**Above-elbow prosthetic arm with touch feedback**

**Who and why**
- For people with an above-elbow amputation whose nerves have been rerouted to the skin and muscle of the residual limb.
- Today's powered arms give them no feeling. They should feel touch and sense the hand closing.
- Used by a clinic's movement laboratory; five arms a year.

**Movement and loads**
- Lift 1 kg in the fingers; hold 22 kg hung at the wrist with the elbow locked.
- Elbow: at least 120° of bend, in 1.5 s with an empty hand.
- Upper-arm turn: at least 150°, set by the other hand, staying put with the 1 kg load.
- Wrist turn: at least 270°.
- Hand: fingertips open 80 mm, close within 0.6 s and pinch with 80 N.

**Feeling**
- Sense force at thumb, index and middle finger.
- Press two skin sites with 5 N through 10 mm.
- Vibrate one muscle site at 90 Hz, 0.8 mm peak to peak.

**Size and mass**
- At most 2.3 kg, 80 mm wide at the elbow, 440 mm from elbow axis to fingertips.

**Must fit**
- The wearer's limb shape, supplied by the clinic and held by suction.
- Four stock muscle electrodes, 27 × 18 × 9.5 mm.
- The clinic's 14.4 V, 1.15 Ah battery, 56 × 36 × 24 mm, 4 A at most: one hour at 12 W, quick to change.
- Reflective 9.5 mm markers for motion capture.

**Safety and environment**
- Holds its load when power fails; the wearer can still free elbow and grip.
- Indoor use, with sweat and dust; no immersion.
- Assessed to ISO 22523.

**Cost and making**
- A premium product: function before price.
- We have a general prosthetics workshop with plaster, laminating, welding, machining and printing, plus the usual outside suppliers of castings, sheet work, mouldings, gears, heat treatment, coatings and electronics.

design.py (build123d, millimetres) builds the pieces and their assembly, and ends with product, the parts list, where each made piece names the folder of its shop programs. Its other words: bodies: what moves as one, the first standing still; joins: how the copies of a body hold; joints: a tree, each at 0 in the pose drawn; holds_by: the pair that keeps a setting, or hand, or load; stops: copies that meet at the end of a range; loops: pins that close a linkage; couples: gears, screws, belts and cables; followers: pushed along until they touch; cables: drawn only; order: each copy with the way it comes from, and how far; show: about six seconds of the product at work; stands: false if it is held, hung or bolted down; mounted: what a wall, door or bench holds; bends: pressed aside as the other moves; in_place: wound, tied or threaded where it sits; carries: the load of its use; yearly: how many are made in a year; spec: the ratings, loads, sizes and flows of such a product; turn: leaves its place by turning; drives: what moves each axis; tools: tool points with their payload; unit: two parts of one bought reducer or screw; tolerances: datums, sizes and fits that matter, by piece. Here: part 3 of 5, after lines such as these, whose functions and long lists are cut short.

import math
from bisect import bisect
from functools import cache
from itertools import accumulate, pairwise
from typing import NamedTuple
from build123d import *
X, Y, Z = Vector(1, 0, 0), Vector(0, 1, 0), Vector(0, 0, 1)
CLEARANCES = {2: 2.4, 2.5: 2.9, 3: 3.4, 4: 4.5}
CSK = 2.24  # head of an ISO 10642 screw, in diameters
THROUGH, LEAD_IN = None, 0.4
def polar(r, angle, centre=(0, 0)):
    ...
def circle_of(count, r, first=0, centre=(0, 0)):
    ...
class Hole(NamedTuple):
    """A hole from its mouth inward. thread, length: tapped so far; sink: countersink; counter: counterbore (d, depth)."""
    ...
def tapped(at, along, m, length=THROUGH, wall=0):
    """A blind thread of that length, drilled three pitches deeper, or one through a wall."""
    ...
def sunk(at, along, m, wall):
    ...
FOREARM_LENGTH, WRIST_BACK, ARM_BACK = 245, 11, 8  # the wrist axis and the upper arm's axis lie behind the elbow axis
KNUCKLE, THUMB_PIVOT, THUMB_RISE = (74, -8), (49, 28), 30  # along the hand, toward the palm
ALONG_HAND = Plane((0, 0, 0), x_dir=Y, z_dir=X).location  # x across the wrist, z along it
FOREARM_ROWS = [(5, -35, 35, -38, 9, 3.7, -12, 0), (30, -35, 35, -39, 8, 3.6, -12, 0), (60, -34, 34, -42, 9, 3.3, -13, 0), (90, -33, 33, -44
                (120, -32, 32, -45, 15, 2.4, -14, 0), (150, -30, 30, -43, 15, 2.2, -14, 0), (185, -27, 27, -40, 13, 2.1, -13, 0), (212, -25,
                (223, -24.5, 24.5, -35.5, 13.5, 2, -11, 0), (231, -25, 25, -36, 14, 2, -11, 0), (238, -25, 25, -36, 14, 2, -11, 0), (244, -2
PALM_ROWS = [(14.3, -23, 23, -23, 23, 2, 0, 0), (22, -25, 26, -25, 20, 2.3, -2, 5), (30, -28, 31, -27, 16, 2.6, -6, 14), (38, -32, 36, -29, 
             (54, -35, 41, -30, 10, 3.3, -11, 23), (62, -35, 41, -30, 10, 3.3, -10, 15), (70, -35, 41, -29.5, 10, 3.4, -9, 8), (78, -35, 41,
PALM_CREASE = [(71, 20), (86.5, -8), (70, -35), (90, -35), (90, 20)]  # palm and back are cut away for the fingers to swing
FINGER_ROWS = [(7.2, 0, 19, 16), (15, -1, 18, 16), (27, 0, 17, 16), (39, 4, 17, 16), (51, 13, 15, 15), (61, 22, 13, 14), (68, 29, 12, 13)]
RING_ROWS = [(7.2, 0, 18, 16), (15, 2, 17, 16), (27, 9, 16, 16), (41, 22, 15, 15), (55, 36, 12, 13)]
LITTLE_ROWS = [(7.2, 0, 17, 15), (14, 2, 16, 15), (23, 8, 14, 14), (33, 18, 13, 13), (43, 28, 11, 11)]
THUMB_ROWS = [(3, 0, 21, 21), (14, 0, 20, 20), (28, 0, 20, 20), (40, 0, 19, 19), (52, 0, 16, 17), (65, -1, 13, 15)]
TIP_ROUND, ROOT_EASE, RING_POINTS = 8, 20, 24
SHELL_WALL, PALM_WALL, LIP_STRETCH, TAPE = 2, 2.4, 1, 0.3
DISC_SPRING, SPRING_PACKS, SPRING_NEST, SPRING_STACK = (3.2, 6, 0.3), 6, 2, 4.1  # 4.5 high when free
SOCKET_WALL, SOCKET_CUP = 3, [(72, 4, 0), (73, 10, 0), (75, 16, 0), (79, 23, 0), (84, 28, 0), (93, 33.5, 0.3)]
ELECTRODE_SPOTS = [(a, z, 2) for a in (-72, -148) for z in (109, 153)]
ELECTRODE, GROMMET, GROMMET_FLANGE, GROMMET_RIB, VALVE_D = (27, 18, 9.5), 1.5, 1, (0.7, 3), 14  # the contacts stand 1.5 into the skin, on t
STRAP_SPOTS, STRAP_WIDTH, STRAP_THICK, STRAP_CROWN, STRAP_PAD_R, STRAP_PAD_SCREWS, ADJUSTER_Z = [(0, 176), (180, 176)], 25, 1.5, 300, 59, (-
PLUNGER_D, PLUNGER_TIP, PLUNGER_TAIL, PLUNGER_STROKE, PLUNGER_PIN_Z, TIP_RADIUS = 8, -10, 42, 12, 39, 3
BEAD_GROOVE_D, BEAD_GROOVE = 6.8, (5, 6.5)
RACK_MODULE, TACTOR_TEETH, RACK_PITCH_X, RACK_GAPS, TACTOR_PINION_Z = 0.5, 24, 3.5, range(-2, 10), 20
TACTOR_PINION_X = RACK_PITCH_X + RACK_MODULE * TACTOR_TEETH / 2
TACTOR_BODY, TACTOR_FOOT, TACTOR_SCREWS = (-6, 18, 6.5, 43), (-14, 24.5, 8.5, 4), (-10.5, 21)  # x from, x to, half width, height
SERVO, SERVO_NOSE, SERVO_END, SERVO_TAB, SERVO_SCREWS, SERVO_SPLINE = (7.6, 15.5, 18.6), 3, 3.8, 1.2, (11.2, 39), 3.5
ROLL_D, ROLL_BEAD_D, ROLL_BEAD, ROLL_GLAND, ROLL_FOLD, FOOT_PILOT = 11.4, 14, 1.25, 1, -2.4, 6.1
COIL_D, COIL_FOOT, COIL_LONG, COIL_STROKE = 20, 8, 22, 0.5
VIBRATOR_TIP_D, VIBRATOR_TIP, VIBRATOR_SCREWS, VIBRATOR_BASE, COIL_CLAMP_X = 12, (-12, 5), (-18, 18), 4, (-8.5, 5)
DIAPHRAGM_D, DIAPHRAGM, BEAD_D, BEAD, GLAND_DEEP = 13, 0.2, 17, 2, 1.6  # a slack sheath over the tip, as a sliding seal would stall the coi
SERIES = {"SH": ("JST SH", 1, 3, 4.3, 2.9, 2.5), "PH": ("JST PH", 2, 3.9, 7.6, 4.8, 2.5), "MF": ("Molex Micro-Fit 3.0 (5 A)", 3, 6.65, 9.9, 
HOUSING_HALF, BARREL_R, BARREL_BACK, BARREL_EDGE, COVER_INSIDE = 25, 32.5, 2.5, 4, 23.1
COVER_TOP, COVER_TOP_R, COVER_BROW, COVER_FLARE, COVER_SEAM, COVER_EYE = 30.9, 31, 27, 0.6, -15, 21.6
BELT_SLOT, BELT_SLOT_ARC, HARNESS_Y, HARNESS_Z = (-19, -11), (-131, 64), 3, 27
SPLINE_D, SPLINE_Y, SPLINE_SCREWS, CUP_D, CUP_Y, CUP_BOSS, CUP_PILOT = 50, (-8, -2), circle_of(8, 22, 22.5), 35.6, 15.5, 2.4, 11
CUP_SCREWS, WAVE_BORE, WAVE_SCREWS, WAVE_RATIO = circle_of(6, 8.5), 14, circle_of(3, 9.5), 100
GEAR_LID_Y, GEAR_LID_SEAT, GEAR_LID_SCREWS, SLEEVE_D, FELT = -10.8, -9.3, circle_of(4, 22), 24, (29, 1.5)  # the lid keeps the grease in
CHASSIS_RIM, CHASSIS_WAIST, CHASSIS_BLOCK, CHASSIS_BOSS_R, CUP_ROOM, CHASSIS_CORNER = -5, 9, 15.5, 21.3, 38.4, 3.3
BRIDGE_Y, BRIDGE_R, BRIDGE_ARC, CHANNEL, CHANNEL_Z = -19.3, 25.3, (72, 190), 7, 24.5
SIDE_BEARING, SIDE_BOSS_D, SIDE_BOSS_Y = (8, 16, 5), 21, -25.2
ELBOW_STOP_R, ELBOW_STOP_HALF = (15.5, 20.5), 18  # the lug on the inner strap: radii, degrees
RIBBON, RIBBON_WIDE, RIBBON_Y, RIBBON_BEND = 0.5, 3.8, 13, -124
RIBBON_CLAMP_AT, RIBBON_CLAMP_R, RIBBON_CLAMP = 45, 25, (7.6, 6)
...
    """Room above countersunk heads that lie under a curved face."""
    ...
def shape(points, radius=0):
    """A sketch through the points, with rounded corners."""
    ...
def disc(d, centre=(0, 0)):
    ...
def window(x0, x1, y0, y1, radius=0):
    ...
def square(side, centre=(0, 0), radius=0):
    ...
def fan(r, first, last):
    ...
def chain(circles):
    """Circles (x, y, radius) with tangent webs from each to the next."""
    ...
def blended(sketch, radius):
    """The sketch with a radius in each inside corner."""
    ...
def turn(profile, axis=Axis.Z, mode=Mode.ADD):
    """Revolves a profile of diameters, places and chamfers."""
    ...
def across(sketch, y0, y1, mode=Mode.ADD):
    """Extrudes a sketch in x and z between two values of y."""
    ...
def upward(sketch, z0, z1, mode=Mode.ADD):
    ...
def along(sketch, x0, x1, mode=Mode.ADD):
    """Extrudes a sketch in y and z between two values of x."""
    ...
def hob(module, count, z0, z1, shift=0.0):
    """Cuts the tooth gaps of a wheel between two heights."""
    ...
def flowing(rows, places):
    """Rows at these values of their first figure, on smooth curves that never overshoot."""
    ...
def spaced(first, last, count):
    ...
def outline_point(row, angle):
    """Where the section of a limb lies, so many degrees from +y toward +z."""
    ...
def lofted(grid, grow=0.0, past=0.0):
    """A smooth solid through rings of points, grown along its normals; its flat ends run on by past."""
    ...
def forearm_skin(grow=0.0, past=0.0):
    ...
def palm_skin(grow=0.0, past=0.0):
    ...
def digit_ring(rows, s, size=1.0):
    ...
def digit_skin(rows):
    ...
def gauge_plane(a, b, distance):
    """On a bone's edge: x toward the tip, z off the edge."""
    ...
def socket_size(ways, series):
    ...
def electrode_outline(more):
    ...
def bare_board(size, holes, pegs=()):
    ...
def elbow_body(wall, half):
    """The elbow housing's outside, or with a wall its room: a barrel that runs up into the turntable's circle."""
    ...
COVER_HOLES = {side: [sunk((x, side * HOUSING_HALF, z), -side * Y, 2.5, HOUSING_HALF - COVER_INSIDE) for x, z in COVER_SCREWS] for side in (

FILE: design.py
def elbow_cover(side):
    with BuildPart() as p:
        add(elbow_body(0, HOUSING_HALF))
        add(elbow_body(SHELL_WALL, COVER_INSIDE), mode=Mode.SUBTRACT)
        across(disc(2 * COVER_EYE), -HOUSING_HALF, HOUSING_HALF, Mode.SUBTRACT)
        across(fan(45, *BELT_SLOT_ARC), *BELT_SLOT, Mode.SUBTRACT)
        across(disc(2 * GUIDE_SLOT_R) & fan(GUIDE_SLOT_R, *GUIDE_SLOT_ARC), RIBBON_Y, HOUSING_HALF, Mode.SUBTRACT)
        split(bisect_by=Plane((0, COVER_SEAM + side * 0.1, 0), z_dir=side * Y))
        drill(COVER_HOLES[side])
    return p.part


def make_ribbon_clamp():
    """Its foot lies against the boss; above that it squeezes the ribbon."""
    (wide, high), boss = RIBBON_CLAMP, 2 * CHASSIS_BOSS_R
    with BuildPart() as p:
        across(chain([(CHASSIS_BOSS_R - 2, 0, wide / 2), (RIBBON_CLAMP_R, 0, wide / 2)]) - disc(boss), CHASSIS_WAIST, CHASSIS_WAIST + high)
        across(disc(boss + 1.6 * RIBBON), RIBBON_Y - RIBBON_WIDE / 2 - 0.2, CHASSIS_WAIST + high, Mode.SUBTRACT)
        drill([RIBBON_CLAMP_HOLE])
    return p.part


def make_ribbon_guide():
    half, face = GUIDE_WIDE / 2, STRAP_Y + STRAP
    with BuildPart() as p:
        across(window(*GUIDE_R, -half, half, 0.6), RIBBON_Y - RIBBON_WIDE / 2 - 0.5, face)
        across(window(GUIDE_SCREW_R - 4, GUIDE_R[1], -4, 4, 0.6), face, face + GUIDE_FOOT)
        drill([GUIDE_HOLE])
    return p.part


def make_outer_elbow_cover():
    return elbow_cover(1)


def make_inner_elbow_cover():
    return elbow_cover(-1)


# ---------------------------------------------------------------- Forearm
def strap_outline(more=0.0):
    r, low, high = STRAP_R + more, STRAP_Z[0] - more, STRAP_Z[1] + more
    tangent = lambda z, way: polar(r, math.degrees(math.atan2(z, STRAP_NECK) + way * math.acos(r / math.hypot(STRAP_NECK, z))))
    arm = shape([(0, 0), tangent(low, -1), (STRAP_NECK, low), (BULKHEAD_X[1] + more, low), (BULKHEAD_X[1] + more, high), (STRAP_NECK, high), tangent(high, 1)])
    return blended(disc(2 * r) + arm, 5 - more)


def strap(side):
    with BuildPart() as p:
        across(strap_outline() - [disc(STRAP_WINDOW_D, (x, STRAP_MIDDLE)) for x in STRAP_WINDOWS], *sorted((side * STRAP_Y, side * (STRAP_Y + STRAP))))
        drill(STRAP_HOLES[side])
    return p.part


def make_outer_strap():
    with BuildPart() as p:
        add(strap(1))
        across(disc(28), MAIN_OUT, STRAP_Y)
        drill(OUTER_STRAP_HOLES + STRAP_DOWEL_HOLES)
    return p.part


def make_inner_strap():
    with BuildPart() as p:
        add(strap(-1))
        across(disc(10.4), -STRAP_Y, SIDE_BEARING_OUT)
        across((disc(2 * ELBOW_STOP_R[1]) - disc(2 * ELBOW_STOP_R[0])) & fan(ELBOW_STOP_R[1], -ELBOW_STOP_HALF, ELBOW_STOP_HALF), -STRAP_Y, BRIDGE_Y)  # the stop lug
        across(disc(SIDE_BEARING[0]), AXLE_SEAT_Y, SIDE_BEARING_OUT, Mode.SUBTRACT)
        drill([*INNER_STRAP_HOLES, ENCODER_LEAD_HOLE])
    return p.part


def make_cheek_rim():
    with BuildPart() as p:
        with BuildSketch() as rim:
            Circle(CHEEK_R)
            add(strap_outline(0.05), mode=Mode.SUBTRACT)
            add(shape([(-0.2, 30), (-30, 30), (-30, -30), (FOREARM_ROWS[0][0] - 0.2, -30), (FOREARM_ROWS[0][0] - 0.2, -10), (-0.2, -10)]), mode=Mode.INTERSECT)
        across(rim.sketch, 0, CHEEK_INSIDE - STRAP_Y - 0.2)
    return p.part


def motor_slot(x, z, wide):
    with BuildSketch() as s, Locations((x + sum(BELT_TAKE_UP) / 2, z)):
        SlotCenterToCenter(BELT_TAKE_UP[1] - BELT_TAKE_UP[0], wide)
    return s.sketch


def make_motor_bracket():
    x0, x1 = BULKHEAD_X
    with BuildPart() as p:
        with BuildSketch() as plan:
            add(window(x0, x1, -STRAP_Y, STRAP_Y))
            add(window(x0, x1 - BULKHEAD_WEB, MOTOR_Y[0], BULKHEAD_BLOCK), mode=Mode.SUBTRACT)
            add(window(MOTOR_WALL_X, x0, MOTOR_Y[0] - MOTOR_WALL, MOTOR_Y[0]))
        upward(blended(plan.sketch, 5), *BULKHEAD_Z)
        for slot in MOTOR_SLOTS:
            across(motor_slot(*slot), MOTOR_Y[0] - MOTOR_WALL, MOTOR_Y[0], Mode.SUBTRACT)
        drill(BRACKET_HOLES)
    return p.part


def make_release_rod():
    (y0, y1), (wide, thick) = RELEASE_ROD_Y, RELEASE_COLLAR
    with BuildPart() as p:
        across(square(RELEASE_ROD, radius=0.5), y0, y1)
        across(square(wide, radius=0.5), y1 - thick, y1)
        chamfer(p.edges().group_by(Axis.Y)[-1], LEAD_IN)
        drill([Hole((0, y0, 0), Y, 1.8, 6.5)])
    return p.part

def make_release_button():
    d, thick = RELEASE_HEAD
    with BuildPart() as p:
        turn([(0, RELEASE_FACE), (d, RELEASE_FACE, 0.5), (d, RELEASE_FACE + thick), (RELEASE_NECK_D, RELEASE_FACE + thick), (RELEASE_NECK_D, RELEASE_ROD_Y[0]), (0, RELEASE_ROD_Y[0])], Axis.Y)
        drill([RELEASE_HOLE])
    return p.part


def door_outline(gap):
    return window(DOOR_X - DOOR[0] / 2 - gap, DOOR_X + DOOR[0] / 2 + gap, -DOOR[1] / 2 - gap, DOOR[1] / 2 + gap, 3 + gap)


SHELL_HOLES = [sunk((BOLT_X, side * (CHEEK_Y - 0.8), STRAP_MIDDLE), -side * Y, 3, 4) for side in (1, -1)]


def make_forearm_shell():
    start, seat = FOREARM_ROWS[0][0], FOREARM_LENGTH + WRIST_COLLAR_BACK - 1
    round_switch = lambda size, radius=0: window(SWITCH_AT[0] - size[0] / 2, SWITCH_AT[0] + size[0] / 2, SWITCH_AT[2] - size[1] / 2, SWITCH_AT[2] + size[1] / 2, radius)
    with BuildPart() as room:
        add(forearm_skin(-SHELL_WALL, 1))
        along(window(-CHEEK_INSIDE, CHEEK_INSIDE, -60, 60), 0, seat, Mode.INTERSECT)
        for side in (1, -1):  # solid rails that bear on the straps' edges
            across(window(CROOK_X, BULKHEAD_X[1] + 4, -60, 60) + window(STRAP_NECK, CROOK_X, -60, STRAP_Z[0] - 0.15), *sorted((side * (STRAP_Y + 0.3), side * 40)), Mode.SUBTRACT)
    with BuildPart() as cheeks:
        across(disc(2 * CHEEK_R) + shape([(0, 0), *CHEEK_NECK]), -CHEEK_Y, CHEEK_Y)
        chamfer([e for e in cheeks.edges() if abs(abs(e.center().Y) - CHEEK_Y) < 0.01], CHEEK_EDGE)
    with BuildPart() as p:
        add(forearm_skin())
        along(window(-CHEEK_Y, CHEEK_Y, -60, 60), 0, FOREARM_LENGTH, Mode.INTERSECT)
        add([cheeks.part, Pos(FOREARM_LENGTH, 0, -WRIST_BACK) * turned(CUFF, Axis.X)])
        across(round_switch(SWITCH_BOSS, 3), SWITCH_AT[1], -20)
        add(room.part, mode=Mode.SUBTRACT)
        across(disc(2 * (CHEEK_R - SHELL_WALL)) + shape([(0, 30), (-30, 30), (-30, -30), (start, -30), (start, 0), (0, 0)]), -CHEEK_INSIDE, CHEEK_INSIDE, Mode.SUBTRACT)
        across(strap_outline(0.15), -STRAP_Y - STRAP - 0.1, STRAP_Y + STRAP + 0.1, Mode.SUBTRACT)
        upward(window(-40, CROOK_X, -STRAP_Y, STRAP_Y, 8), -28, 40, Mode.SUBTRACT)  # the crook, which the upper arm folds into
        turn([(0, -STRAP_Y), (71.2, -STRAP_Y, 2.5), (71.2, STRAP_Y, 2.5), (0, STRAP_Y)], Axis.Y, Mode.SUBTRACT)
        along(disc(WRIST_COLLAR_D + 0.2, (0, -WRIST_BACK)), seat - 1, FOREARM_LENGTH, Mode.SUBTRACT)
        upward(door_outline(0.25), 0, 30, Mode.SUBTRACT)
        across(round_switch(SWITCH_CUTOUT), -40, -15, Mode.SUBTRACT)
        across(round_switch(SWITCH_REBATE, 1), SWITCH_AT[1] + SWITCH_PANEL, -15, Mode.SUBTRACT)  # leaves a wall that the switch's clips can catch
        across(disc(RELEASE_HEAD[0] + 1, RELEASE_AT), -40, -STRAP_Y, Mode.SUBTRACT)
        drill(SHELL_HOLES + CUFF_HOLES + spot_faces(SHELL_HOLES + CUFF_HOLES))
    return p.part


def battery_corner(leg):
    x, y = BATTERY[0] / 2, BATTERY[1] / 2
    return shape([(x - leg - 4, y + 4), (x + 4, y - leg - 4), (x + 4, y + 4)])


def make_battery_tray():
    x0, x1 = TRAY_X
    floor, stop = BATTERY_AT[2], BATTERY_AT[0] - BATTERY[0] / 2
    posts = [(ARM_BOARD_AT[0] + x, y) for x, y in ARM_BOARD_HOLES]
    with BuildPart() as p:
        upward(window(x0, x1, -TRAY_HALF, TRAY_HALF), floor - TRAY_WALL, TRAY_TOP)
        upward(window(x0 + 2, x1 - 2, TRAY_WALL - TRAY_HALF, TRAY_HALF - TRAY_WALL), floor, TRAY_TOP, Mode.SUBTRACT)
        across(shape([(x0 + 6, TRAY_TOP), (x0 + 16, TRAY_SIDE), (x1 - 16, TRAY_SIDE), (x1 - 6, TRAY_TOP)]), -TRAY_HALF, TRAY_HALF, Mode.SUBTRACT)
        across(shape([(x0, floor), (stop, floor), (stop, TRAY_TOP - 1.5), (stop - 0.8, TRAY_TOP), (x0, TRAY_TOP)]), -4, 6)
        upward(window(BATTERY_END + 1, x1, -8, 8), floor, CONTACT_Z + 3.5)
        upward(Pos(BATTERY_AT[0], 0) * battery_corner(BATTERY_KEY - 0.6) & window(x0, x1, -TRAY_HALF, TRAY_HALF), floor, TRAY_SIDE)
        for spot in posts:
            upward(disc(5, spot), ARM_BOARD_AT[2], floor - TRAY_WALL)
        for y in (-HOOK_Y, HOOK_Y):
            along(window(y - HOOK[1] / 2 - 0.5, y + HOOK[1] / 2 + 0.5, HOOK_Z - 4, HOOK_Z), x0, x1, Mode.SUBTRACT)
        drill([Hole((x0, 1, z), X, 2.3, 7.5) for z in TRAY_SCREWS] + [Hole((*spot, ARM_BOARD_AT[2]), Z, 1.8, 6.5) for spot in posts] + [Hole((x1, y, CONTACT_Z), -X, CONTACT_D + 0.1, x1 - BATTERY_END) for y in CONTACT_Y])
    return p.part


def make_battery_door():
    with BuildPart() as p:
        upward(door_outline(0), 0, 30)
        add(forearm_skin(-SHELL_WALL, 1), mode=Mode.SUBTRACT)
        for x in DOOR_PAD_X:  # ribs whose pads hold the battery down
            upward(window(x - DOOR_PAD[0] / 2, x + DOOR_PAD[0] / 2, -DOOR_PAD[1] / 2, DOOR_PAD[1] / 2), BATTERY_AT[2] + BATTERY[2] + DOOR_PAD[2] - DOOR_PAD_SQUEEZE, 30)
        for wall, way, ramp in ((TRAY_X[0] + 2, 1, 0), (TRAY_X[1] - 2, -1, 1 / math.tan(math.radians(BARB_RAMP)))):  # square toes at the elbow's end; at the notch, ramps that let go
            face, back, tip, catch = wall + way * 0.15, wall + way * (0.15 + HOOK[0]), wall - way * BARB, HOOK_Z - 0.05
            hook = shape([(face, 30), (face, catch + ramp * 0.15), (tip, catch - ramp * BARB), (tip, catch - BARB - 0.4), (face, HOOK_Z - 3.6), (back, HOOK_Z - 3.6), (back, 30)])
            for y in (-HOOK_Y, HOOK_Y):
                across(hook, y - HOOK[1] / 2, y + HOOK[1] / 2)
        add(forearm_skin(), mode=Mode.INTERSECT)
        upward(disc(9, (DOOR_X + DOOR[0] / 2, 0)), 0, 30, Mode.SUBTRACT)  # finger notch
    return p.part


# ---------------------------------------------------------------- Wrist
def make_wrist_collar():
    with BuildPart() as p:
        turn(WRIST_COLLAR, Axis.X)
        drill(WRIST_COLLAR_HOLES)
    return p.part


def make_wrist_motor_plate():
    with BuildPart() as p:
        turn(WRIST_PLATE, Axis.X)
        along(window(0, WRIST_PLATE_D, -PINION_ROOM / 2, PINION_ROOM / 2), WRIST_FLOOR, WRIST_PLATE_RIM, Mode.SUBTRACT)
        drill(WRIST_PLATE_HOLES + WRIST_MOTOR_HOLES + WRIST_BACK_HOLES + [WRIST_DOWEL_HOLE])
    return p.part


def make_wrist_bridge():
    with BuildPart() as p:
        turn(WRIST_BRIDGE, Axis.X)
        drill(WRIST_BRIDGE_HOLES)
    return p.part


def make_wrist_bush():
    with BuildPart() as p:
        turn(WRIST_BUSH)
    return p.part


def between_flats(size):
    return window(-size / 2, size / 2, -CLUTCH_D, CLUTCH_D)


def make_wrist_spindle():
    with BuildPart() as p:
        turn(SPINDLE, Axis.X)
        along(disc(CLUTCH_D + 1) - between_flats(CLUTCH_FLATS[0]), WRIST_GEAR_X, WRIST_LAND[0], Mode.SUBTRACT)
        drill(SPINDLE_HOLES)
    return p.part


def make_wrist_gear():
    with BuildPart() as p:
        turn(WRIST_GEAR)
        hob(WRIST_MODULE, WRIST_TEETH[0], 0, WRIST_GEAR_WIDE)
    return p.part


def clutch_blank(d):
    return disc(d) - (disc(CLUTCH_SPRING[0]) & between_flats(CLUTCH_FLATS[1]))


def make_clutch_plate():
    with BuildPart() as p:
        upward(clutch_blank(CLUTCH_SPRING[1]), 0, CLUTCH_SHEET)
    return p.part


def make_clutch_washer():
    with BuildPart() as p:
        upward(clutch_blank(CLUTCH_WASHER_D), 0, CLUTCH_SHEET)
    return p.part


def flatted_bore():
    """It floats on the motor's shaft, which so takes torque only."""
    return disc(WRIST_SHAFT + 0.05) & window(-WRIST_SHAFT, WRIST_SHAFT_FLAT + 0.03, -WRIST_SHAFT, WRIST_SHAFT)


def make_wrist_pinion():
    with BuildPart() as p:
        turn(WRIST_PINION)
        hob(WRIST_MODULE, WRIST_TEETH[1], 0, WRIST_GEAR_WIDE)
        upward(flatted_bore(), *WRIST_PINION_ENDS, Mode.SUBTRACT)
    return p.part


# ---------------------------------------------------------------- Hand
def make_hand_plug():
    with BuildPart() as p:
        turn(HAND_PLUG, Axis.X)
        along(disc(50) - window(-PLATE_Y, PLATE_Y, -PLUG_BLOCK[1] / 2, PLUG_BLOCK[1] / 2, 3), PLUG_FACE, PLUG_END, Mode.SUBTRACT)
        along(disc(50) - [disc(HAND_BOARD_BOSS, h.at[1:]) for h in BOSS_HOLES], PLUG_END, HAND_BOARD_AT[0], Mode.SUBTRACT)
        drill(HAND_PLUG_HOLES + BOSS_HOLES)
    return p.part


def make_hand_board():
    return bare_board(HAND_BOARD, HAND_BOARD_HOLES)


def hand_plate_outline():
    ring = (*HAND_MOTOR_AT, HAND_MOTOR[0] / 2 + 3)
    foot = shape([(PLUG_FACE + 0.2, -PLATE_FOOT), (PLUG_END, -PLATE_FOOT - 1), polar(ring[2], 215, ring), ring[:2], (KNUCKLE[0], KNUCKLE[1] + NOSE_R), (ring[0], 5), (PLUG_END, PLATE_FOOT), (PLUG_FACE + 0.2, PLATE_FOOT)])
    return foot + chain([ring, (*KNUCKLE, NOSE_R)]) + [chain([(*KNUCKLE, NOSE_R - 0.5), (*spot, PIN_BOSS_R)]) for spot in STOP_PINS]


def pinion_foot():
    first, last = PINION_SCREW_ANGLES[0], PINION_DOWEL_ANGLES[1]
    with BuildSketch() as s:
        with BuildLine(mode=Mode.PRIVATE) as arc:
            CenterArc(HAND_MOTOR_AT, PINION_FOOT_R, first, last - first)
        SlotArc(arc.edge(), PINION_FOOT)
    return s.sketch


def drive_plate_blank():
    return hand_plate_outline() + pinion_foot() + chain([(HAND_MOTOR_AT[0], 2, 8), (*THUMB_PIVOT, NOSE_R)])


def side_plate_blank():
    return hand_plate_outline() - disc(HAND_MOTOR[0] + 0.6, HAND_MOTOR_AT)


def make_drive_plate():
    with BuildPart() as p:
        across(drive_plate_blank(), PLATE_Y, PLATE_FACE)
        drill(DRIVE_PLATE_HOLES + STOP_PIN_HOLES[1] + PLATE_DOWEL_HOLES)
    return p.part


def make_hand_side_plate():
    with BuildPart() as p:
        across(side_plate_blank(), -PLATE_FACE, -PLATE_Y)
        drill(SIDE_PLATE_HOLES + STOP_PIN_HOLES[-1])
    return p.part


def make_pinion_bridge():
    with BuildPart() as p:
        across(pinion_foot(), PLATE_FACE, PINION_BRIDGE_Y[1])
        across(chain([(*PINION_SCREWS[0], PINION_FOOT / 2), (*HAND_MOTOR_AT, PINION_HOUSING_R), (*PINION_DOWELS[1], PINION_FOOT / 2)]), *PINION_BRIDGE_Y)
        drill([Hole((HAND_MOTOR_AT[0], PINION_BRIDGE_Y[1], HAND_MOTOR_AT[1]), -Y, PINION_SEAT, PINION_BEARING[2], sink=PINION_SEAT + 2 * LEAD_IN), *PINION_SCREW_HOLES, *PINION_DOWEL_HOLES])
    return p.part


def make_pinion_bush():
    with BuildPart() as p:
        turn(PINION_BUSH)
    return p.part


def make_finger_bush():
    with BuildPart() as p:
        turn(FINGER_BUSH)
    return p.part


def make_thumb_bush():
    with BuildPart() as p:
        turn(THUMB_BUSH)
    return p.part


def make_finger_shaft():
    with BuildPart() as p:
        turn(FINGER_SHAFT)
        drill(SHAFT_HOLES)
    return p.part


def sector_blank():
    tip = GRIP_MODULE * (GRIP_TEETH[0] + 2 - 2 * GRIP_SHIFT)
    arm = chain([(0, 0, NOSE_R), (*polar(*SECTOR_ARM), RIVET_BOSS_R), (*polar(SECTOR_ARM[0], 150), PIN_BOSS_R)])
    return blended((disc(tip) & fan(tip, *(k * 360 / GRIP_TEETH[0] for k in SECTOR_TEETH))) + arm, 1)


def make_finger_sector():
    with BuildPart() as p:
        extrude(sector_blank(), BONE / 2, both=True)
        hob(GRIP_MODULE, GRIP_TEETH[0], -BONE, BONE, -GRIP_SHIFT)
        drill(SECTOR_HOLES)
    return p.part


def make_grip_pinion():
    with BuildPart() as p:
        turn(GRIP_PINION)
        hob(GRIP_MODULE, GRIP_TEETH[1], 0, GRIP_PINION_WIDE, GRIP_SHIFT)
        drill([GRIP_PINION_HOLE])
    return p.part


def link_blank():
    return chain([(0, 0, PIN_BOSS_R), (LINK_LONG, 0, PIN_BOSS_R)])


def make_thumb_link():
    with BuildPart() as p:
        upward(link_blank(), 0, LINK)
        drill(LINK_HOLES)
    return p.part


def make_link_pin():
    with BuildPart() as p:
        turn(LINK_PIN)
    return p.part


def make_thumb_axle():
    with BuildPart() as p:
        turn(THUMB_AXLE)
        drill([THUMB_AXLE_HOLE])
    return p.part


def bone(blank, holes=()):
    with BuildPart() as p:
        extrude(blank, BONE / 2, both=True)
        drill(holes)
    return p.part


def finger_blank():
    return blended(chain(FINGER_BONE) + chain([(0, 0, TAIL[1]), (-TAIL[0], 0, TAIL[1])]), 1)


def make_finger_bone():
    return bone(finger_blank(), FINGER_KEYS + BONE_HOLES)


def make_stub_bone():
    return bone(chain(STUB_BONE), STUB_KEYS + BONE_HOLES)


def make_thumb_bone():
    return bone(chain(THUMB_BONE), THUMB_KEYS + THUMB_BONE_HOLES)


def gauge_pocket(gauge, behind):
    """A slot in the rubber, open to one side, for the gauge and its lead."""
    with BuildPart() as p:
        extrude(gauge_plane(*gauge) * window(-GAUGE[0] / 2 - behind, GAUGE[0] / 2 + 0.3, -THUMB_BALL_R, BONE / 2), GAUGE[2] + 0.4)
    return p.part


def finger_pockets():
    return [gauge_pocket(FINGER_GAUGE, 0.3)]


def thumb_pockets():
    with BuildPart() as axle:
        upward(disc(THUMB_SEAT), THUMB_Y - PLATE_FACE - THUMB_AXLE[-1][1] - 0.4, BONE)
    return [gauge_pocket(THUMB_GAUGE, 3.2), axle.part]


def make_finger_cover():
    with BuildPart() as p:
        add(digit_skin(FINGER_ROWS))
        add([bone(finger_blank(), FINGER_KEYS), *finger_pockets()], mode=Mode.SUBTRACT)
    return p.part


def make_ring_finger_cover():
    with BuildPart() as p:
        add(digit_skin(RING_ROWS))
        add(bone(chain(STUB_BONE), STUB_KEYS), mode=Mode.SUBTRACT)
    return p.part


def make_little_finger_cover():
    with BuildPart() as p:
        add(digit_skin(LITTLE_ROWS))
        add(bone(chain(STUB_BONE), STUB_KEYS), mode=Mode.SUBTRACT)
    return p.part

def make_knuckle_cover():
    """It swings with the fingers, and shuts the mouth of the palm."""
    end_r, end = KNUCKLE_END
    with BuildPart() as p:
        with BuildSketch(Plane.XZ.rotated((0, 0, -KNUCKLE_WRAP))):
            with BuildLine():
                for inset in (0, KNUCKLE_WALL):
                    Line((KNUCKLE_R - inset, -KNUCKLE_STRAIGHT), (KNUCKLE_R - inset, KNUCKLE_STRAIGHT))
                    for side in (1, -1):
                        TangentArc((KNUCKLE_R - inset, side * KNUCKLE_STRAIGHT), (end_r - inset, side * end), tangent=(0, side))
                for y in (end, -end):
                    Line((end_r, y), (end_r - KNUCKLE_WALL, y))
            make_face()
        revolve(axis=Axis.Z, revolution_arc=2 * KNUCKLE_WRAP)
        for y0, y1 in ((-PLATE_FACE, -PLATE_Y), (PLATE_Y, THUMB_Y + BONE / 2 + LINK_PIN[-1][1])):  # notches for the plates, the sector and the link
            upward(window(-20, 0, -20, 20), KNUCKLE_Y - y1 - 0.5, KNUCKLE_Y - y0 + 0.5, Mode.SUBTRACT)
        for y, finger in zip(DIGIT_Y.values(), (FINGER_ROWS, FINGER_ROWS, RING_ROWS, LITTLE_ROWS)):
            add(Pos(0, 0, KNUCKLE_Y - y) * lofted([digit_ring(finger, s) for s in spaced(finger[0][0], ROOT_EASE, 4)], -0.2, 0.1), mode=Mode.SUBTRACT)
    return p.part


CLIP_PLACE = Pos(CLIP_X, 0, 0) * ALONG_HAND * Rot(0, 0, CLIP_TURN)


def thumb_form():
    with BuildPart() as p:
        Sphere(THUMB_BALL_R, rotation=(0, 0, 180))
        add(digit_skin(THUMB_ROWS))
        lean = Vector(*polar(1, SOCKET_LEAN[0] - THUMB_RISE))
        split(bisect_by=Plane(lean * -THUMB_BALL_BACK, z_dir=lean))
        upward(disc(2 * NOSE_R + 1.6) + shape([polar(NOSE_R + 0.8, -15), polar(18, -75), (-12, -12), (-12, 7)]), BONE / 2, THUMB_BALL_R, Mode.SUBTRACT)  # room for the drive plate
        extrude(CLIP_PLACE * (fan(CLIP_SEAT, CLIP_OPEN - 180, 180 - CLIP_OPEN) - disc(CLIP_SEAT)), CLIP_WIDE, dir=X, mode=Mode.SUBTRACT)
    return p.part


def make_thumb_cover():
    with BuildPart() as p:
        add(thumb_form())
        add([bone(chain(THUMB_BONE), THUMB_KEYS), *thumb_pockets()], mode=Mode.SUBTRACT)
    return p.part


THUMB_SOCKET = Plane((THUMB_PIVOT[0], THUMB_Y, THUMB_PIVOT[1]), x_dir=(polar(1, SOCKET_LEAN[0] + 90)[0], 0, polar(1, SOCKET_LEAN[0] + 90)[1]),
                     z_dir=(polar(1, SOCKET_LEAN[0])[0], math.tan(math.radians(SOCKET_LEAN[1])), polar(1, SOCKET_LEAN[0])[1]))


def beyond_rim():
    return extrude(THUMB_SOCKET.offset(SOCKET_RIM) * disc(SOCKET_FLAT), 20, mode=Mode.PRIVATE)


def palm_form():
    """The palm's outside, with the rim round the thumb."""
    with BuildPart() as p:
        add(palm_skin())
        with Locations(THUMB_SOCKET):
            Sphere(THUMB_BALL_R + 0.4 + PALM_WALL)
        add(beyond_rim(), mode=Mode.SUBTRACT)
        across(shape(PALM_CREASE), -50, 50, Mode.SUBTRACT)
    return p.part


def palm_room():
    with BuildPart() as p:
        add(palm_skin(-PALM_WALL, 0.5))
        along(disc(60), 0, LIP_END, Mode.SUBTRACT)
        extrude(THUMB_SOCKET.offset(SOCKET_RIM - PALM_WALL) * disc(SOCKET_FLAT + 2 * PALM_WALL), 20, mode=Mode.SUBTRACT)
        along(disc(LIP_SEAT_D - LIP_STRETCH), PALM_ROWS[0][0] - 0.5, LIP_END + 1)  # the lip that is stretched over the hand plug
        with Locations(THUMB_SOCKET):
            Sphere(THUMB_BALL_R + 0.4)
    return p.part


def make_palm_cover():
    with BuildPart() as p:
        add(palm_form())
        add(palm_room(), mode=Mode.SUBTRACT)
    return p.part


# ---------------------------------------------------------------- Outside cable and motion-capture gear
BRACKET_PLACE = Rot(BRACKET_TURN, 0, 0)
BRACKET_SEAT_R = 25.5


def make_cable_bracket():
    y0, y1 = BRACKET_Y
    with BuildPart() as foot:
        across(shape(BRACKET_FOOT, 1), y0 + 4, 40)
        add(BRACKET_PLACE.inverse() * palm_skin(2.5), mode=Mode.INTERSECT)
    with BuildPart() as p:
        along(shape([(0, 0), polar(26.5, 9), polar(27, 42), (y1, BRACKET_TOP), (y0, BRACKET_TOP), polar(26, 70)]), *BRACKET_X)
        across(window(BRACKET_X[1] - 5.5, BRACKET_X[1], 0, 17), 0, 40, Mode.SUBTRACT)
        add(foot.part)
        along(disc(WRIST_BAND_D), 0, PLUG_END, Mode.SUBTRACT)
        add(BRACKET_PLACE.inverse() * palm_skin(0.3, 0.1), mode=Mode.SUBTRACT)
        drill([Hole((BRACKET_SCREW_X, *polar(BRACKET_SEAT_R + 6, a - BRACKET_TURN)), Vector(0, *polar(-1, a - BRACKET_TURN)), CLEARANCES[2.5], 9, counter=(4.9, 6)) for a in BRACKET_SCREW_ANGLES])
        drill([Hole((x, (y0 + y1) / 2 + JAW_SCREW_Y, BRACKET_TOP), -Z, 1.8, JAW_PILOT) for x in JAW_X])
    return p.part


def make_cable_jaw():
    with BuildPart() as p:
        with BuildSketch() as side:
            add(window(-JAW[1] / 2, JAW[1] / 2, 0, JAW[2]))
            add(disc(JAW_GROOVE_D, (JAW_GROOVE_Y, 0)) + window(JAW_GROOVE_Y, JAW[1], 0, JAW_LIP), mode=Mode.SUBTRACT)
        along(side.sketch, -JAW[0] / 2, JAW[0] / 2)
        drill([JAW_HOLE])
    return p.part


def make_thumb_clip():
    with BuildPart() as p:
        with BuildSketch() as plan:
            add(blended(disc(CLIP_BORE + 2 * CLIP_WALL) + window(0, CLIP_LUG[0], -CLIP_LUG[1] / 2, CLIP_LUG[1] / 2, 2), 2.5))
            Circle(CLIP_BORE / 2, mode=Mode.SUBTRACT)
            add(fan(CLIP_BORE, 180 - CLIP_OPEN, 180 + CLIP_OPEN), mode=Mode.SUBTRACT)
        extrude(plan.sketch, CLIP_WIDE)
        drill(CLIP_HOLES)
    return p.part


ARM_PLATE_PLACE = Pos(0, 0, FOREARM_ROWS[4][6]) * Rot(ARM_PLATE_TURN, 0, 0)


def make_forearm_marker_plate():
    x0, x1 = ARM_PLATE_X
    with BuildPart() as p:
        across(window(x0, x1, -ARM_PLATE_HALF, ARM_PLATE_HALF, 2), ARM_PLATE_OUT - PLATE_THICK, ARM_PLATE_OUT)
        for x in (x0 + 6, x1 - 6):  # saddles
            across(window(x - 2, x + 2, 2 - ARM_PLATE_HALF, ARM_PLATE_HALF - 2), 18, ARM_PLATE_OUT - 1)
        add(ARM_PLATE_PLACE.inverse() * forearm_skin(0.04), mode=Mode.SUBTRACT)
    return p.part


def make_hand_marker_plate():
    (x0, x1), (y0, y1) = HAND_PLATE_X, HAND_PLATE_Y
    with BuildPart() as p:
        upward(window(x0, x1, y0, y1, 4), HAND_PLATE_Z, -16)
        upward(window(x0 + 2, x1 - 2, y0 + 2, y1 - 2, 2), HAND_PLATE_Z + PLATE_THICK, -16, Mode.SUBTRACT)
        add(palm_skin(0.03), mode=Mode.SUBTRACT)
    return p.part


def forearm_tape(x0, x1):
    """A strip over the marker plate and on round the back of the forearm."""
    on_plate = lambda x, out, up: (ARM_PLATE_PLACE * Pos(x, ARM_PLATE_OUT + out, up)).position
    wires = []
    for row in flowing(FOREARM_ROWS, spaced(x0, x1, 3)):
        edges, ends, centre = [], [], Vector(row[0], 0, row[6])
        for t in (0, TAPE):
            wrap = [p + (p - centre).normalized() * (0.1 + t) for p in (outline_point(row, a) for a in spaced(-72, -ARM_TAPE_END, 10))]
            flat = [on_plate(row[0], t, ARM_PLATE_HALF), on_plate(row[0], t, -ARM_PLATE_HALF - 0.1 - t / 2), wrap[0]]
            edges += [*(Edge.make_line(a, b) for a, b in pairwise(flat)), Edge.make_spline(wrap)]
            ends.append((flat[0], wrap[-1]))
        wires.append(Wire(edges + [Edge.make_line(a, b) for a, b in zip(*ends)]))
    return Solid.make_loft(wires)


def digit_tape(ring, span):
    grid = [ring(s) for s in spaced(*span, 7)]
    with BuildPart() as p:
        add(lofted(grid, TAPE - 0.05))
        add(lofted(grid, -0.05, 0.2), mode=Mode.SUBTRACT)
    return p.part


def make_palm_tape():
    with BuildPart() as p:
        extrude(BRACKET_PLACE * (Plane.XZ * shape(PALM_TAPE, 2)), -50)
        add(palm_skin(TAPE + 0.03), mode=Mode.INTERSECT)
        add(palm_skin(0.03), mode=Mode.SUBTRACT)
    return p.part


def make_cheek_tape():
    hump = lambda t: window(-30, t, -30, 30) + disc(CABLE_D + 0.2 + 2 * t, (CABLE_D / 2, CHEEK_CABLE_Z)) + window(0, CABLE_D / 2, CHEEK_CABLE_Z - CABLE_D / 2 - 0.1 - t, CHEEK_CABLE_Z + CABLE_D / 2 + 0.1 + t)
    with BuildPart() as p:
        along(hump(TAPE) - hump(0), -15, 15)
        across(shape(CHEEK_TAPE), 0, 5, Mode.INTERSECT)
    return p.part


def make_marker():
    with BuildPart() as p:
        turn([(0, 0), (MARKER_FOOT, 0), (MARKER_FOOT, 0.8), (3.5, 1.6), (3.5, 3), (0, 3)])
        with Locations((0, 0, MARKER_HIGH)):
            Sphere(MARKER_D / 2)
    return p.part


# ---------------------------------------------------------------- Bought parts
def turned(profile, axis=Axis.Z, holes=()):
    with BuildPart() as p:
        turn(profile, axis)
        drill(holes)
    return p.part


def tube(bore, d, z0, z1, axis=Axis.Z, edge=0.0):
    return turned([(*corner, edge) if edge else corner for corner in ((bore, z0), (d, z0), (d, z1), (bore, z1))], axis)


@cache
def screw(standard):
    kind, size = standard.split()
    d, long = map(float, size.lstrip("M").split("x"))
    key = {"ISO4762": {2: 1.5, 2.5: 2, 3: 2.5}, "ISO7380": {3: 2, 4: 2.5}, "ISO10642": {2: 1.3, 2.5: 1.5, 3: 2, 4: 2.5}, "ISO4026": {2: 0.9}, "TAPPING": {2.2: 1.5, 2.9: 2}}[kind][d]
    if kind == "ISO4762":
        head = [(d, 0), (1.5 * d + (1 if d == 3 else 0.8 if d == 2 else 0.75), 0), (1.5 * d + (1 if d == 3 else 0.8 if d == 2 else 0.75), d, d / 10), (0, d)]
    elif kind == "ISO7380":
        head = [(d, 0), (1.9 * d, 0), (1.9 * d, 0.1 * d), (1.55 * d, 0.35 * d), (0.9 * d, 0.55 * d), (0, 0.55 * d)]
    elif kind == "TAPPING":
        head = [(d, 0), (1.9 * d, 0), (1.9 * d, 0.45 * d), (1.25 * d, 0.83 * d), (0, 0.83 * d)]
    else:
        head = [(d, (1 - CSK) * d / 2), (CSK * d, 0), (0, 0)] if kind == "ISO10642" else [(d, 0), (0, 0)]
    tip = [(0.2 * d, -long), (d, 0.8 * d - long)] if kind == "TAPPING" else [(d, -long, d / 10)]
    with BuildPart() as p:
        turn([(0, -long), *tip, *head])
        with BuildSketch(Plane.XY.offset(head[-1][1])):
            RegularPolygon(key / 2, 6, major_radius=False)
        extrude(amount=-0.4 * d, mode=Mode.SUBTRACT)
    return p.part


def dowel(d, long):
    return turned([(0, 0), (d, 0, d / 10), (d, long, d / 10), (0, long)])


def spring_pin(d, long):
    """As it lies in its hole; it is 0.3 larger when free."""
    return turned([(0.6 * d, 0), (d + 0.04, 0, d / 10), (d + 0.04, long, d / 10), (0.6 * d, long)])


def diaphragm():
    inside, end, low = DIAPHRAGM_D - 2 * DIAPHRAGM, VIBRATOR_TIP[0] - COIL_STROKE, -(BEAD + GLAND_DEEP) / 2
    return turned([(0, end - DIAPHRAGM), (DIAPHRAGM_D, end - DIAPHRAGM, 2), (DIAPHRAGM_D, low), (BEAD_D, low, 0.4), (BEAD_D, low + BEAD, 0.4), (inside, low + BEAD), (inside, end, 1.9), (0, end)])


def rolling_diaphragm():
    inner, outer, low, (under, over) = PLUNGER_D + 2 * DIAPHRAGM, ROLL_D - 2 * DIAPHRAGM, -(ROLL_BEAD + ROLL_GLAND) / 2, BEAD_GROOVE
    return turned([(PLUNGER_D, ROLL_FOLD, 0.4), (ROLL_D, ROLL_FOLD, 0.4), (ROLL_D, low), (ROLL_BEAD_D, low, 0.3), (ROLL_BEAD_D, low + ROLL_BEAD, 0.3), (outer, low + ROLL_BEAD),
                   (outer, ROLL_FOLD + DIAPHRAGM, 0.3), (inner, ROLL_FOLD + DIAPHRAGM, 0.3), (inner, under), (PLUNGER_D + 1.4, under, 0.3), (PLUNGER_D + 1.4, over, 0.3),
                   (BEAD_GROOVE_D - 0.4, over, 0.3), (BEAD_GROOVE_D - 0.4, under, 0.3), (PLUNGER_D, under)])


def disc_springs():
    """Nested packs, face to face, as they stand under the screw."""
    bore, d, thick = DISC_SPRING
    pitch, pack = SPRING_STACK / SPRING_PACKS, SPRING_NEST * thick
    edge = lambda size, way, first: [corner for k in range(first, SPRING_PACKS, 2) for corner in ((size, k * pitch - pitch + pack), (size + way * 2, k * pitch), (size, k * pitch + pitch - pack))]
    return turned([(d, 0), *edge(d, -1, 1), (d, SPRING_STACK), (bore, SPRING_STACK), *edge(bore, 1, 2)[::-1], (bore, 0)])


def wrist_wave_washer():
    return tube(*WRIST_WASHER[:2], 0, WRIST_WASHER_SET)  # at its fitted height, without its waves


def clutch_spring():
    """As it stands between its plates; z from its outer rim."""
    bore, d, thick = CLUTCH_SPRING
    return turned([(d, 0), (d, thick), (bore + 0.6, CLUTCH_SET), (bore, CLUTCH_SET), (bore, CLUTCH_SET - thick), (d - 0.6, 0)])


def clutch_nut():
    d, high = CLUTCH_NUT
    with BuildPart() as p:
        turn([(CLUTCH_D, 0), (d, 0, 0.2), (d, high), (CLUTCH_D, high)])
        upward(window(-d, d, -0.75, 0.75), 0, 1, Mode.SUBTRACT)
    return p.part


def panel_nut():
    with BuildPart() as p:
        with BuildSketch():
            RegularPolygon(6.5, 6, major_radius=False, rotation=30)
            Circle(5, mode=Mode.SUBTRACT)
        extrude(amount=-2.5)
    return p.part


def inner_ring(size):
    return turned([(size[0], 0, 0.25), (0.68 * size[0] + 0.32 * size[1], 0), (0.68 * size[0] + 0.32 * size[1], size[2]), (size[0], size[2], 0.25)])


def outer_ring(size):
    shield, rim, wide = 0.68 * size[0] + 0.32 * size[1] + 0.1, 0.25 * size[0] + 0.75 * size[1], size[2]
    return turned([(shield, 0.3), (rim, 0.3), (rim, 0), (size[1], 0, 0.25), (size[1], wide, 0.25), (rim, wide), (rim, wide - 0.3), (shield, wide - 0.3)])


def o_ring(bore, cord):
    with BuildPart() as p:
        Torus((bore + cord) / 2, cord / 2)
    return p.part


def circular_spline():
    return turned([(CUP_D + 0.1, SPLINE_Y[0]), (SPLINE_D, SPLINE_Y[0], 0.3), (SPLINE_D, SPLINE_Y[1], 0.3), (CUP_D + 0.1, SPLINE_Y[1])], Axis.Y,
                  [Hole((x, SPLINE_Y[0], z), Y, d, 6) for spots, d in ((SPLINE_SCREWS, 3.5), (GEAR_LID_SCREWS, 3)) for x, z in spots])


def flexspline():
    return turned([(CUP_PILOT, CUP_Y, 0.3), (23, CUP_Y), (23, CUP_Y - 0.6), (CUP_D - 0.4, CUP_Y - 0.6, 0.3), (CUP_D - 0.4, SPLINE_Y[1] + 1), (CUP_D, SPLINE_Y[1] + 1), (CUP_D, SPLINE_Y[0]), (CUP_D - 1.2, SPLINE_Y[0]),
                   (CUP_D - 1.2, CUP_Y - 1.1), (24, CUP_Y - 1.1), (24, CUP_Y - CUP_BOSS), (CUP_PILOT, CUP_Y - CUP_BOSS)], Axis.Y,
                  [Hole((x, CUP_Y, z), -Y, CLEARANCES[4], CUP_BOSS) for x, z in CUP_SCREWS] + CUP_DOWEL_HOLES)


def wave_generator():
    return turned([(WAVE_BORE, SPLINE_Y[0], 0.3), (26, SPLINE_Y[0]), (26, SPLINE_Y[0] + 1), (32, SPLINE_Y[0] + 1), (32, SPLINE_Y[0]), (CUP_D - 1.3, SPLINE_Y[0]), (CUP_D - 1.3, SPLINE_Y[1], 0.3), (WAVE_BORE, SPLINE_Y[1])],
                  Axis.Y, [tapped((x, SPLINE_Y[0], z), Y, 2.5, wall=6) for x, z in WAVE_SCREWS])


def pulley_d(count):
    return count * BELT_PITCH / math.pi - 0.5


def pulley(count, bore, holes=(), hub=0):
    y0, y1 = PULLEY_Y
    with BuildPart() as p:
        across(disc(pulley_d(count)) - [disc(1.2, spot) for spot in circle_of(count, pulley_d(count) / 2 - 0.15)], y0, y1)
        for y in (y0, y1 - 0.5):
            across(disc(pulley_d(count) + 3.2), y, y + 0.5)
        if hub:
            across(disc(pulley_d(count) + 3.2), y0 - hub, y0)
        across(disc(bore), y0 - hub, y1, Mode.SUBTRACT)
        drill(holes)
    return p.part


PULLEY_HOLES = [Hole((x, PULLEY_Y[0], z), Y, 2.7, PULLEY_Y[1] - PULLEY_Y[0], counter=(4.8, 3)) for x, z in WAVE_SCREWS]
PULLEY_SET_Y, SHAFT_FLAT = PULLEY_Y[0] - 2.2, 0.5


def belt():
    loop = lambda t: chain([(0, 0, pulley_d(PULLEY_TEETH[0]) / 2 + t), (*MOTOR_AT, pulley_d(PULLEY_TEETH[1]) / 2 + t)])
    with BuildPart() as p:
        across(loop(BELT_BACK) - loop(0), (sum(PULLEY_Y) - BELT_WIDTH) / 2, (sum(PULLEY_Y) + BELT_WIDTH) / 2)
    return p.part


def elbow_motor():
    y0, y1 = MOTOR_Y
    with BuildPart() as p:
        turn([(MOTOR_SHAFT + 0.1, y0 - 2), (MOTOR_PILOT - 0.02, y0 - 2, 0.3), (MOTOR_PILOT - 0.02, y0), (MOTOR_D, y0, 0.4), (MOTOR_D, y1, 0.4), (MOTOR_SHAFT + 0.1, y1),
              (MOTOR_SHAFT + 0.1, y1 - 2), (18.4, y1 - 2), (18.4, y0 + 2), (MOTOR_SHAFT + 0.1, y0 + 2)], Axis.Y)
        drill([Hole((x, y0, z), Y, 3, 5.5) for x, z in MOTOR_SCREWS] + [Hole((x, y1, z), -Y, 2, 5) for x, z in BRAKE_SCREWS])
    return p.part


def elbow_rotor():
    y0, y1 = MOTOR_Y
    with BuildPart() as p:
        across(disc(MOTOR_SHAFT), PULLEY_Y[0] - 4.4, y1 + 5)
        across(disc(18), y0 + 2.1, y1 - 2.1)
        for ends in ((PULLEY_Y[0] - 4.4, PULLEY_Y[0]), (y1 + 0.5, y1 + 5)):
            across(window(MOTOR_SHAFT / 2 - SHAFT_FLAT, 3, -3, 3), *ends, Mode.SUBTRACT)
    return p.part


def brake():
    """The ring on its back sets the springs; a pin reaches it through the strap's windows."""
    y, (ring, high) = MOTOR_Y[1], BRAKE_RING
    back = y + BRAKE_LONG
    return turned([(8, y), (MOTOR_D, y, 0.4), (MOTOR_D, back, 0.4), (ring, back), (ring, back + high, 0.3), (8, back + high), (8, y + 3.6), (21.4, y + 3.6), (21.4, y + 1.4), (8, y + 1.4)], Axis.Y,
                  BRAKE_HOLES + [Hole((x, back + high, z), -Y, 2, high) for x, z in circle_of(6, 6.5)] + [Hole((0, BRAKE_PIVOT_Y, side * MOTOR_D / 2), -side * Z, BRAKE_PIVOT_D + 0.06, 2.2) for side in (1, -1)])


def brake_lever():
    """A stirrup whose pivots lift the brake's pressure plate."""
    (thick, wide), r, (x, z) = BRAKE_LEVER, MOTOR_D / 2 + 0.3, (a - b for a, b in zip(RELEASE_AT, MOTOR_AT))
    with BuildPart() as p:
        across((disc(2 * (r + thick)) & window(-2 * r, wide / 2, -2 * r, 2 * r)) + window(x - 1.5, 0, z - 3, z + 3, 1) - disc(2 * r), BRAKE_PIVOT_Y - wide / 2, BRAKE_PIVOT_Y + wide / 2)
        for side in (1, -1):
            upward(disc(BRAKE_PIVOT_D, (0, BRAKE_PIVOT_Y)), *sorted((side * (r - 2.3), side * (r + thick / 2))))
    return p.part


BRAKE_HOLES = [Hole((x, MOTOR_Y[1] + BRAKE_LONG, z), -Y, 2.3, BRAKE_LONG, counter=(4.2, 3.5)) for x, z in BRAKE_SCREWS]


def brake_disc():
    with BuildPart() as p:
        across(disc(21), MOTOR_Y[1] + 1.5, MOTOR_Y[1] + 3.5)
        across(disc(7.8), MOTOR_Y[1] + 0.8, MOTOR_Y[1] + 5)
        across(disc(MOTOR_SHAFT) & window(-3, MOTOR_SHAFT / 2 - SHAFT_FLAT, -3, 3), MOTOR_Y[1], MOTOR_Y[1] + 5, Mode.SUBTRACT)
    return p.part


def gearmotor(size, pilot, shaft, screws, m):
    """Its face lies at z = 0, its shaft points to +z."""
    d, long = size
    return turned([(0, -long), (d, -long, 0.6), (d, -0.55 * long - 0.4), (d - 0.6, -0.55 * long), (d, -0.55 * long + 0.4), (d, 0, 0.3), (pilot - 0.02, 0), (pilot - 0.02, 1.5, 0.3), (shaft + 0.06, 1.5), (shaft + 0.06, -8), (0, -8)],
                  holes=[Hole((*spot, 0), -Z, m, 2.4 * m) for spot in screws])


def wrist_motor_shaft():
    with BuildPart() as p:
        turn([(0, -7.95), (WRIST_SHAFT - 0.02, -7.95), (WRIST_SHAFT - 0.02, 11.5, 0.3), (0, 11.5)])
        upward(window(WRIST_SHAFT_FLAT, 2, -2, 2), 1.5, 12, Mode.SUBTRACT)
    return p.part


def slip_ring():
    with BuildPart() as p:
        along(chain([(0, z, 2.4) for z in SLIP_RING_SCREWS]) - disc(SLIP_RING_D), WRIST_PLATE_BACK - SLIP_RING_EAR, WRIST_PLATE_BACK)
        turn([(0, -50), (SLIP_RING_D + 1.4, -50, 0.5), (SLIP_RING_D + 1.4, WRIST_PLATE_BACK), (SLIP_RING_D - 0.06, WRIST_PLATE_BACK), (SLIP_RING_D - 0.06, WRIST_FLOOR, 0.3), (SLIP_ROTOR_D + 0.04, WRIST_FLOOR),
              (SLIP_ROTOR_D + 0.04, -47), (0, -47)], Axis.X)
        drill(SLIP_RING_HOLES)
    return p.part


SLIP_RING_HOLES = [Hole((WRIST_PLATE_BACK - SLIP_RING_EAR, 0, z), X, 2.2, SLIP_RING_EAR) for z in SLIP_RING_SCREWS]
COAX_HOLES = [Hole((COAX_FLANGE, y, 0), -X, 2.2, COAX_FLANGE - CUP_FLOOR) for y in COAX_SCREWS]
ANGLE_SENSOR_HOLE = Hole((ANGLE_SCREW[0], 1 - PLATE_Y, ANGLE_SCREW[1]), -Y, 2.2, 1)


def coaxial_socket():
    return turned([(0, COAX_BACK), (WIRE_BORE - 0.06, COAX_BACK, 0.3), (WIRE_BORE - 0.06, CUP_FLOOR), (18, CUP_FLOOR), (18, COAX_FLANGE), (5, COAX_FLANGE), (5, -3), (0, -3)], Axis.X, COAX_HOLES)


def angle_sensor():
    with BuildPart() as p:
        across(disc(ANGLE_SENSOR_D, KNUCKLE), *ANGLE_SENSOR_Y)
        across(window(ANGLE_SCREW[0] - 2.2, ANGLE_SCREW[0] + 4, ANGLE_SCREW[1] - 2.5, ANGLE_SCREW[1] + 2.5, 1), -PLATE_Y, 1 - PLATE_Y)
        across(disc(ANGLE_ROTOR_D + 0.1, KNUCKLE), *ANGLE_SENSOR_Y, Mode.SUBTRACT)
        drill([ANGLE_SENSOR_HOLE])
    return p.part


def hand_motor_shaft():
    lift, d = GRIP_PINION_Y - PLATE_Y, HAND_MOTOR_SHAFT - 0.03
    return turned([(0, -7.95), (d, -7.95), (d, lift + GRIP_PINION_ENDS[1], 0.3), (0, lift + GRIP_PINION_ENDS[1])], holes=[GRIP_PINION_HOLE._replace(at=Vector(GRIP_PINION_HOLE.at) + Z * lift)])


def ball_screw():
    """A set screw whose ball end rides on both edges of the plug's groove; z from the wrist axis."""
    centre = CUP_BORE / 2 - 0.03 + math.sqrt(LOCK_BALL**2 - LOCK_GROOVE[0] ** 2) / 2
    with BuildPart() as p:
        turn([(0, centre), (4, centre, 0.4), (4, centre + 5, 0.3), (0, centre + 5)])
        with Locations((0, 0, centre)):
            Sphere(LOCK_BALL / 2)
        with BuildSketch(Plane.XY.offset(centre + 5)):
            RegularPolygon(1, 6, major_radius=False)
        extrude(amount=-2, mode=Mode.SUBTRACT)
    return p.part


def block(size):
    with BuildPart() as p:
        upward(window(-size[0] / 2, size[0] / 2, -size[1] / 2, size[1] / 2), 0, size[2])
    return p.part


def battery():
    with BuildPart() as p:
        upward(window(-BATTERY[0] / 2, BATTERY[0] / 2, -BATTERY[1] / 2, BATTERY[1] / 2, 2) - battery_corner(BATTERY_KEY), 0, BATTERY[2])
        chamfer(p.edges().group_by(Axis.Z)[0], 1.5)
    return p.part


def harness_clip():
    """z from its seat toward the screw's head."""
    wall, loop = HARNESS_CLIP_WALL, (HARNESS_CLIP_REACH, HARNESS_CLIP_WALL + JAW_GROOVE_D / 2)
    with BuildPart() as p:
        along(window(-3, loop[0], 0, wall) + disc(JAW_GROOVE_D + 2 * wall, loop) - disc(JAW_GROOVE_D, loop), -2.5, 2.5)
        drill([Hole((0, 0, wall), -Z, 2.7, wall)])
    return p.part


def servo():
    x0, x1, z0 = TACTOR_PINION_X - SERVO[0] / 2, TACTOR_PINION_X + SERVO[0] / 2, TACTOR_PINION_Z - SERVO_END
    with BuildPart() as p:
        across(window(x0, x1, z0, z0 + SERVO[2], 0.6), SERVO_NOSE, SERVO_NOSE + SERVO[1])
        across(window(x0, x1, SERVO_SCREWS[0] - 2.2, SERVO_SCREWS[1] + 2.2, 1.5), TACTOR_BODY[2], TACTOR_BODY[2] + SERVO_TAB)
        drill(SERVO_HOLES + [Hole((TACTOR_PINION_X, SERVO_NOSE, TACTOR_PINION_Z), Y, SERVO_SPLINE + 0.14, 5)])
    return p.part


SERVO_HOLES = [Hole((TACTOR_PINION_X, TACTOR_BODY[2] + SERVO_TAB, z), -Y, 2.3, SERVO_TAB) for z in SERVO_SCREWS]


def voice_coil():
    top = COIL_FOOT + COIL_LONG
    return turned([(5.1, COIL_FOOT), (COIL_D, COIL_FOOT, 0.5), (COIL_D, top, 0.5), (0, top), (0, top - 3), (16, top - 3), (16, COIL_FOOT + 4), (5.1, COIL_FOOT + 4)])


def coil_shaft():
    low, high = COIL_FOOT + 4 + COIL_STROKE, COIL_FOOT + COIL_LONG - 3 - COIL_STROKE
    return turned([(0, VIBRATOR_TIP[1] - 6), (3, VIBRATOR_TIP[1] - 6, 0.3), (3, VIBRATOR_TIP[1]), (5, VIBRATOR_TIP[1]), (5, low), (15.6, low), (15.6, high), (14, high), (14, low + 2), (0, low + 2)])

def electrode():
    face = 2.5 - ELECTRODE[2]
    with BuildPart() as p:
        upward(electrode_outline(0), face, -GROMMET_RIB[1])
        chamfer(p.edges().group_by(Axis.Z)[0], 1)
        upward(electrode_outline(-GROMMET_RIB[0]), -GROMMET_RIB[1], 0)
        upward(electrode_outline(GROMMET), 0, 2)
        for u in (-9, 0, 9):  # skin contacts
            upward(window(u - 2, u + 2, -6, 6, 1.5), face - 0.5, face)
    return p.part


def electrode_grommet():
    with BuildPart() as p:
        upward(electrode_outline(GROMMET) - electrode_outline(0), -GROMMET_FLANGE - ELECTRODE_SPOTS[0][2] - SOCKET_WALL, -GROMMET_RIB[1])
        upward(electrode_outline(GROMMET), -GROMMET_RIB[1], 0)
        upward(electrode_outline(2 * GROMMET), -GROMMET_FLANGE, 0)
        upward(electrode_outline(-GROMMET_RIB[0] - 0.3), -GROMMET_RIB[1], 0, Mode.SUBTRACT)  # the rib is squeezed, and seals
    return p.part


def harness_strap():
    low, r = STRAP_SPOTS[0][1] - 7, STRAP_PAD_R
    arch = lambda t: window(-r - t, r + t, low - 10, STRAP_CROWN - r) + disc(2 * (r + t), (0, STRAP_CROWN - r))
    with BuildPart() as p:
        across((arch(STRAP_THICK) - arch(0)) & window(-2 * r, 2 * r, low, 2 * STRAP_CROWN), -STRAP_WIDTH / 2, STRAP_WIDTH / 2)
        for y in STRAP_PAD_SCREWS:
            along(disc(3, (y, STRAP_SPOTS[0][1])), -2 * r, 2 * r, Mode.SUBTRACT)
    return p.part


def harness_adjuster():
    """A ladder lock that sets the strap's length, with an eye for the wearer's chest strap."""
    half = STRAP_WIDTH / 2
    with BuildPart() as p:
        along(window(-half - 3, half + 3, -8, 8, 2) + window(-half - 12, -half - 1, -half - 3.5, half + 3.5, 3), -2.5, 2.5)
        for slot in (window(-half, half, -5.5, -1.5), window(-half, half, 1.5, 5.5), window(-half - 8.5, -half - 4.5, -half - 0.5, half + 0.5, 1)):
            along(slot, -2.5, 2.5, Mode.SUBTRACT)
        upward(window(-STRAP_THICK / 2, STRAP_THICK / 2, -half, half), -8, 8, Mode.SUBTRACT)
    return p.part


def board_socket(ways, series):
    """A side-entry socket with its keyed plug in it."""
    deep, wide, high = socket_size(ways, series)
    with BuildPart() as p:
        upward(window(-deep, 0, -wide / 2, wide / 2), 0, high)
        upward(window(0, SERIES[series][-1], 0.5 - wide / 2, wide / 2 - 0.5), 0.3, high - 0.3)
    return p.part


def spring_contact():
    """x from its tip."""
    return turned([(0, 0), (2, 0, 0.6), (2, 1), (CONTACT_D, 1), (CONTACT_D, CONTACT_LONG - 2), (1.2, CONTACT_LONG - 2), (1.2, CONTACT_LONG), (0, CONTACT_LONG)], Axis.X)


def rocker_switch():
    with BuildPart() as p:
        upward(window(-9.5, 9.5, -6.35, 6.35), -11, 0)
        upward(window(-10.5, 10.5, -7.5, 7.5, 1), 0, 2)
        across(shape([(-8.3, 2), (8.3, 2), (8.3, 5), (0, 3.1), (-8.3, 3.1)]), -5, 5)
        for x in (-3.5, 3.5):
            upward(window(x - 0.4, x + 0.4, -2.4, 2.4), -17, -11)
    return p.part
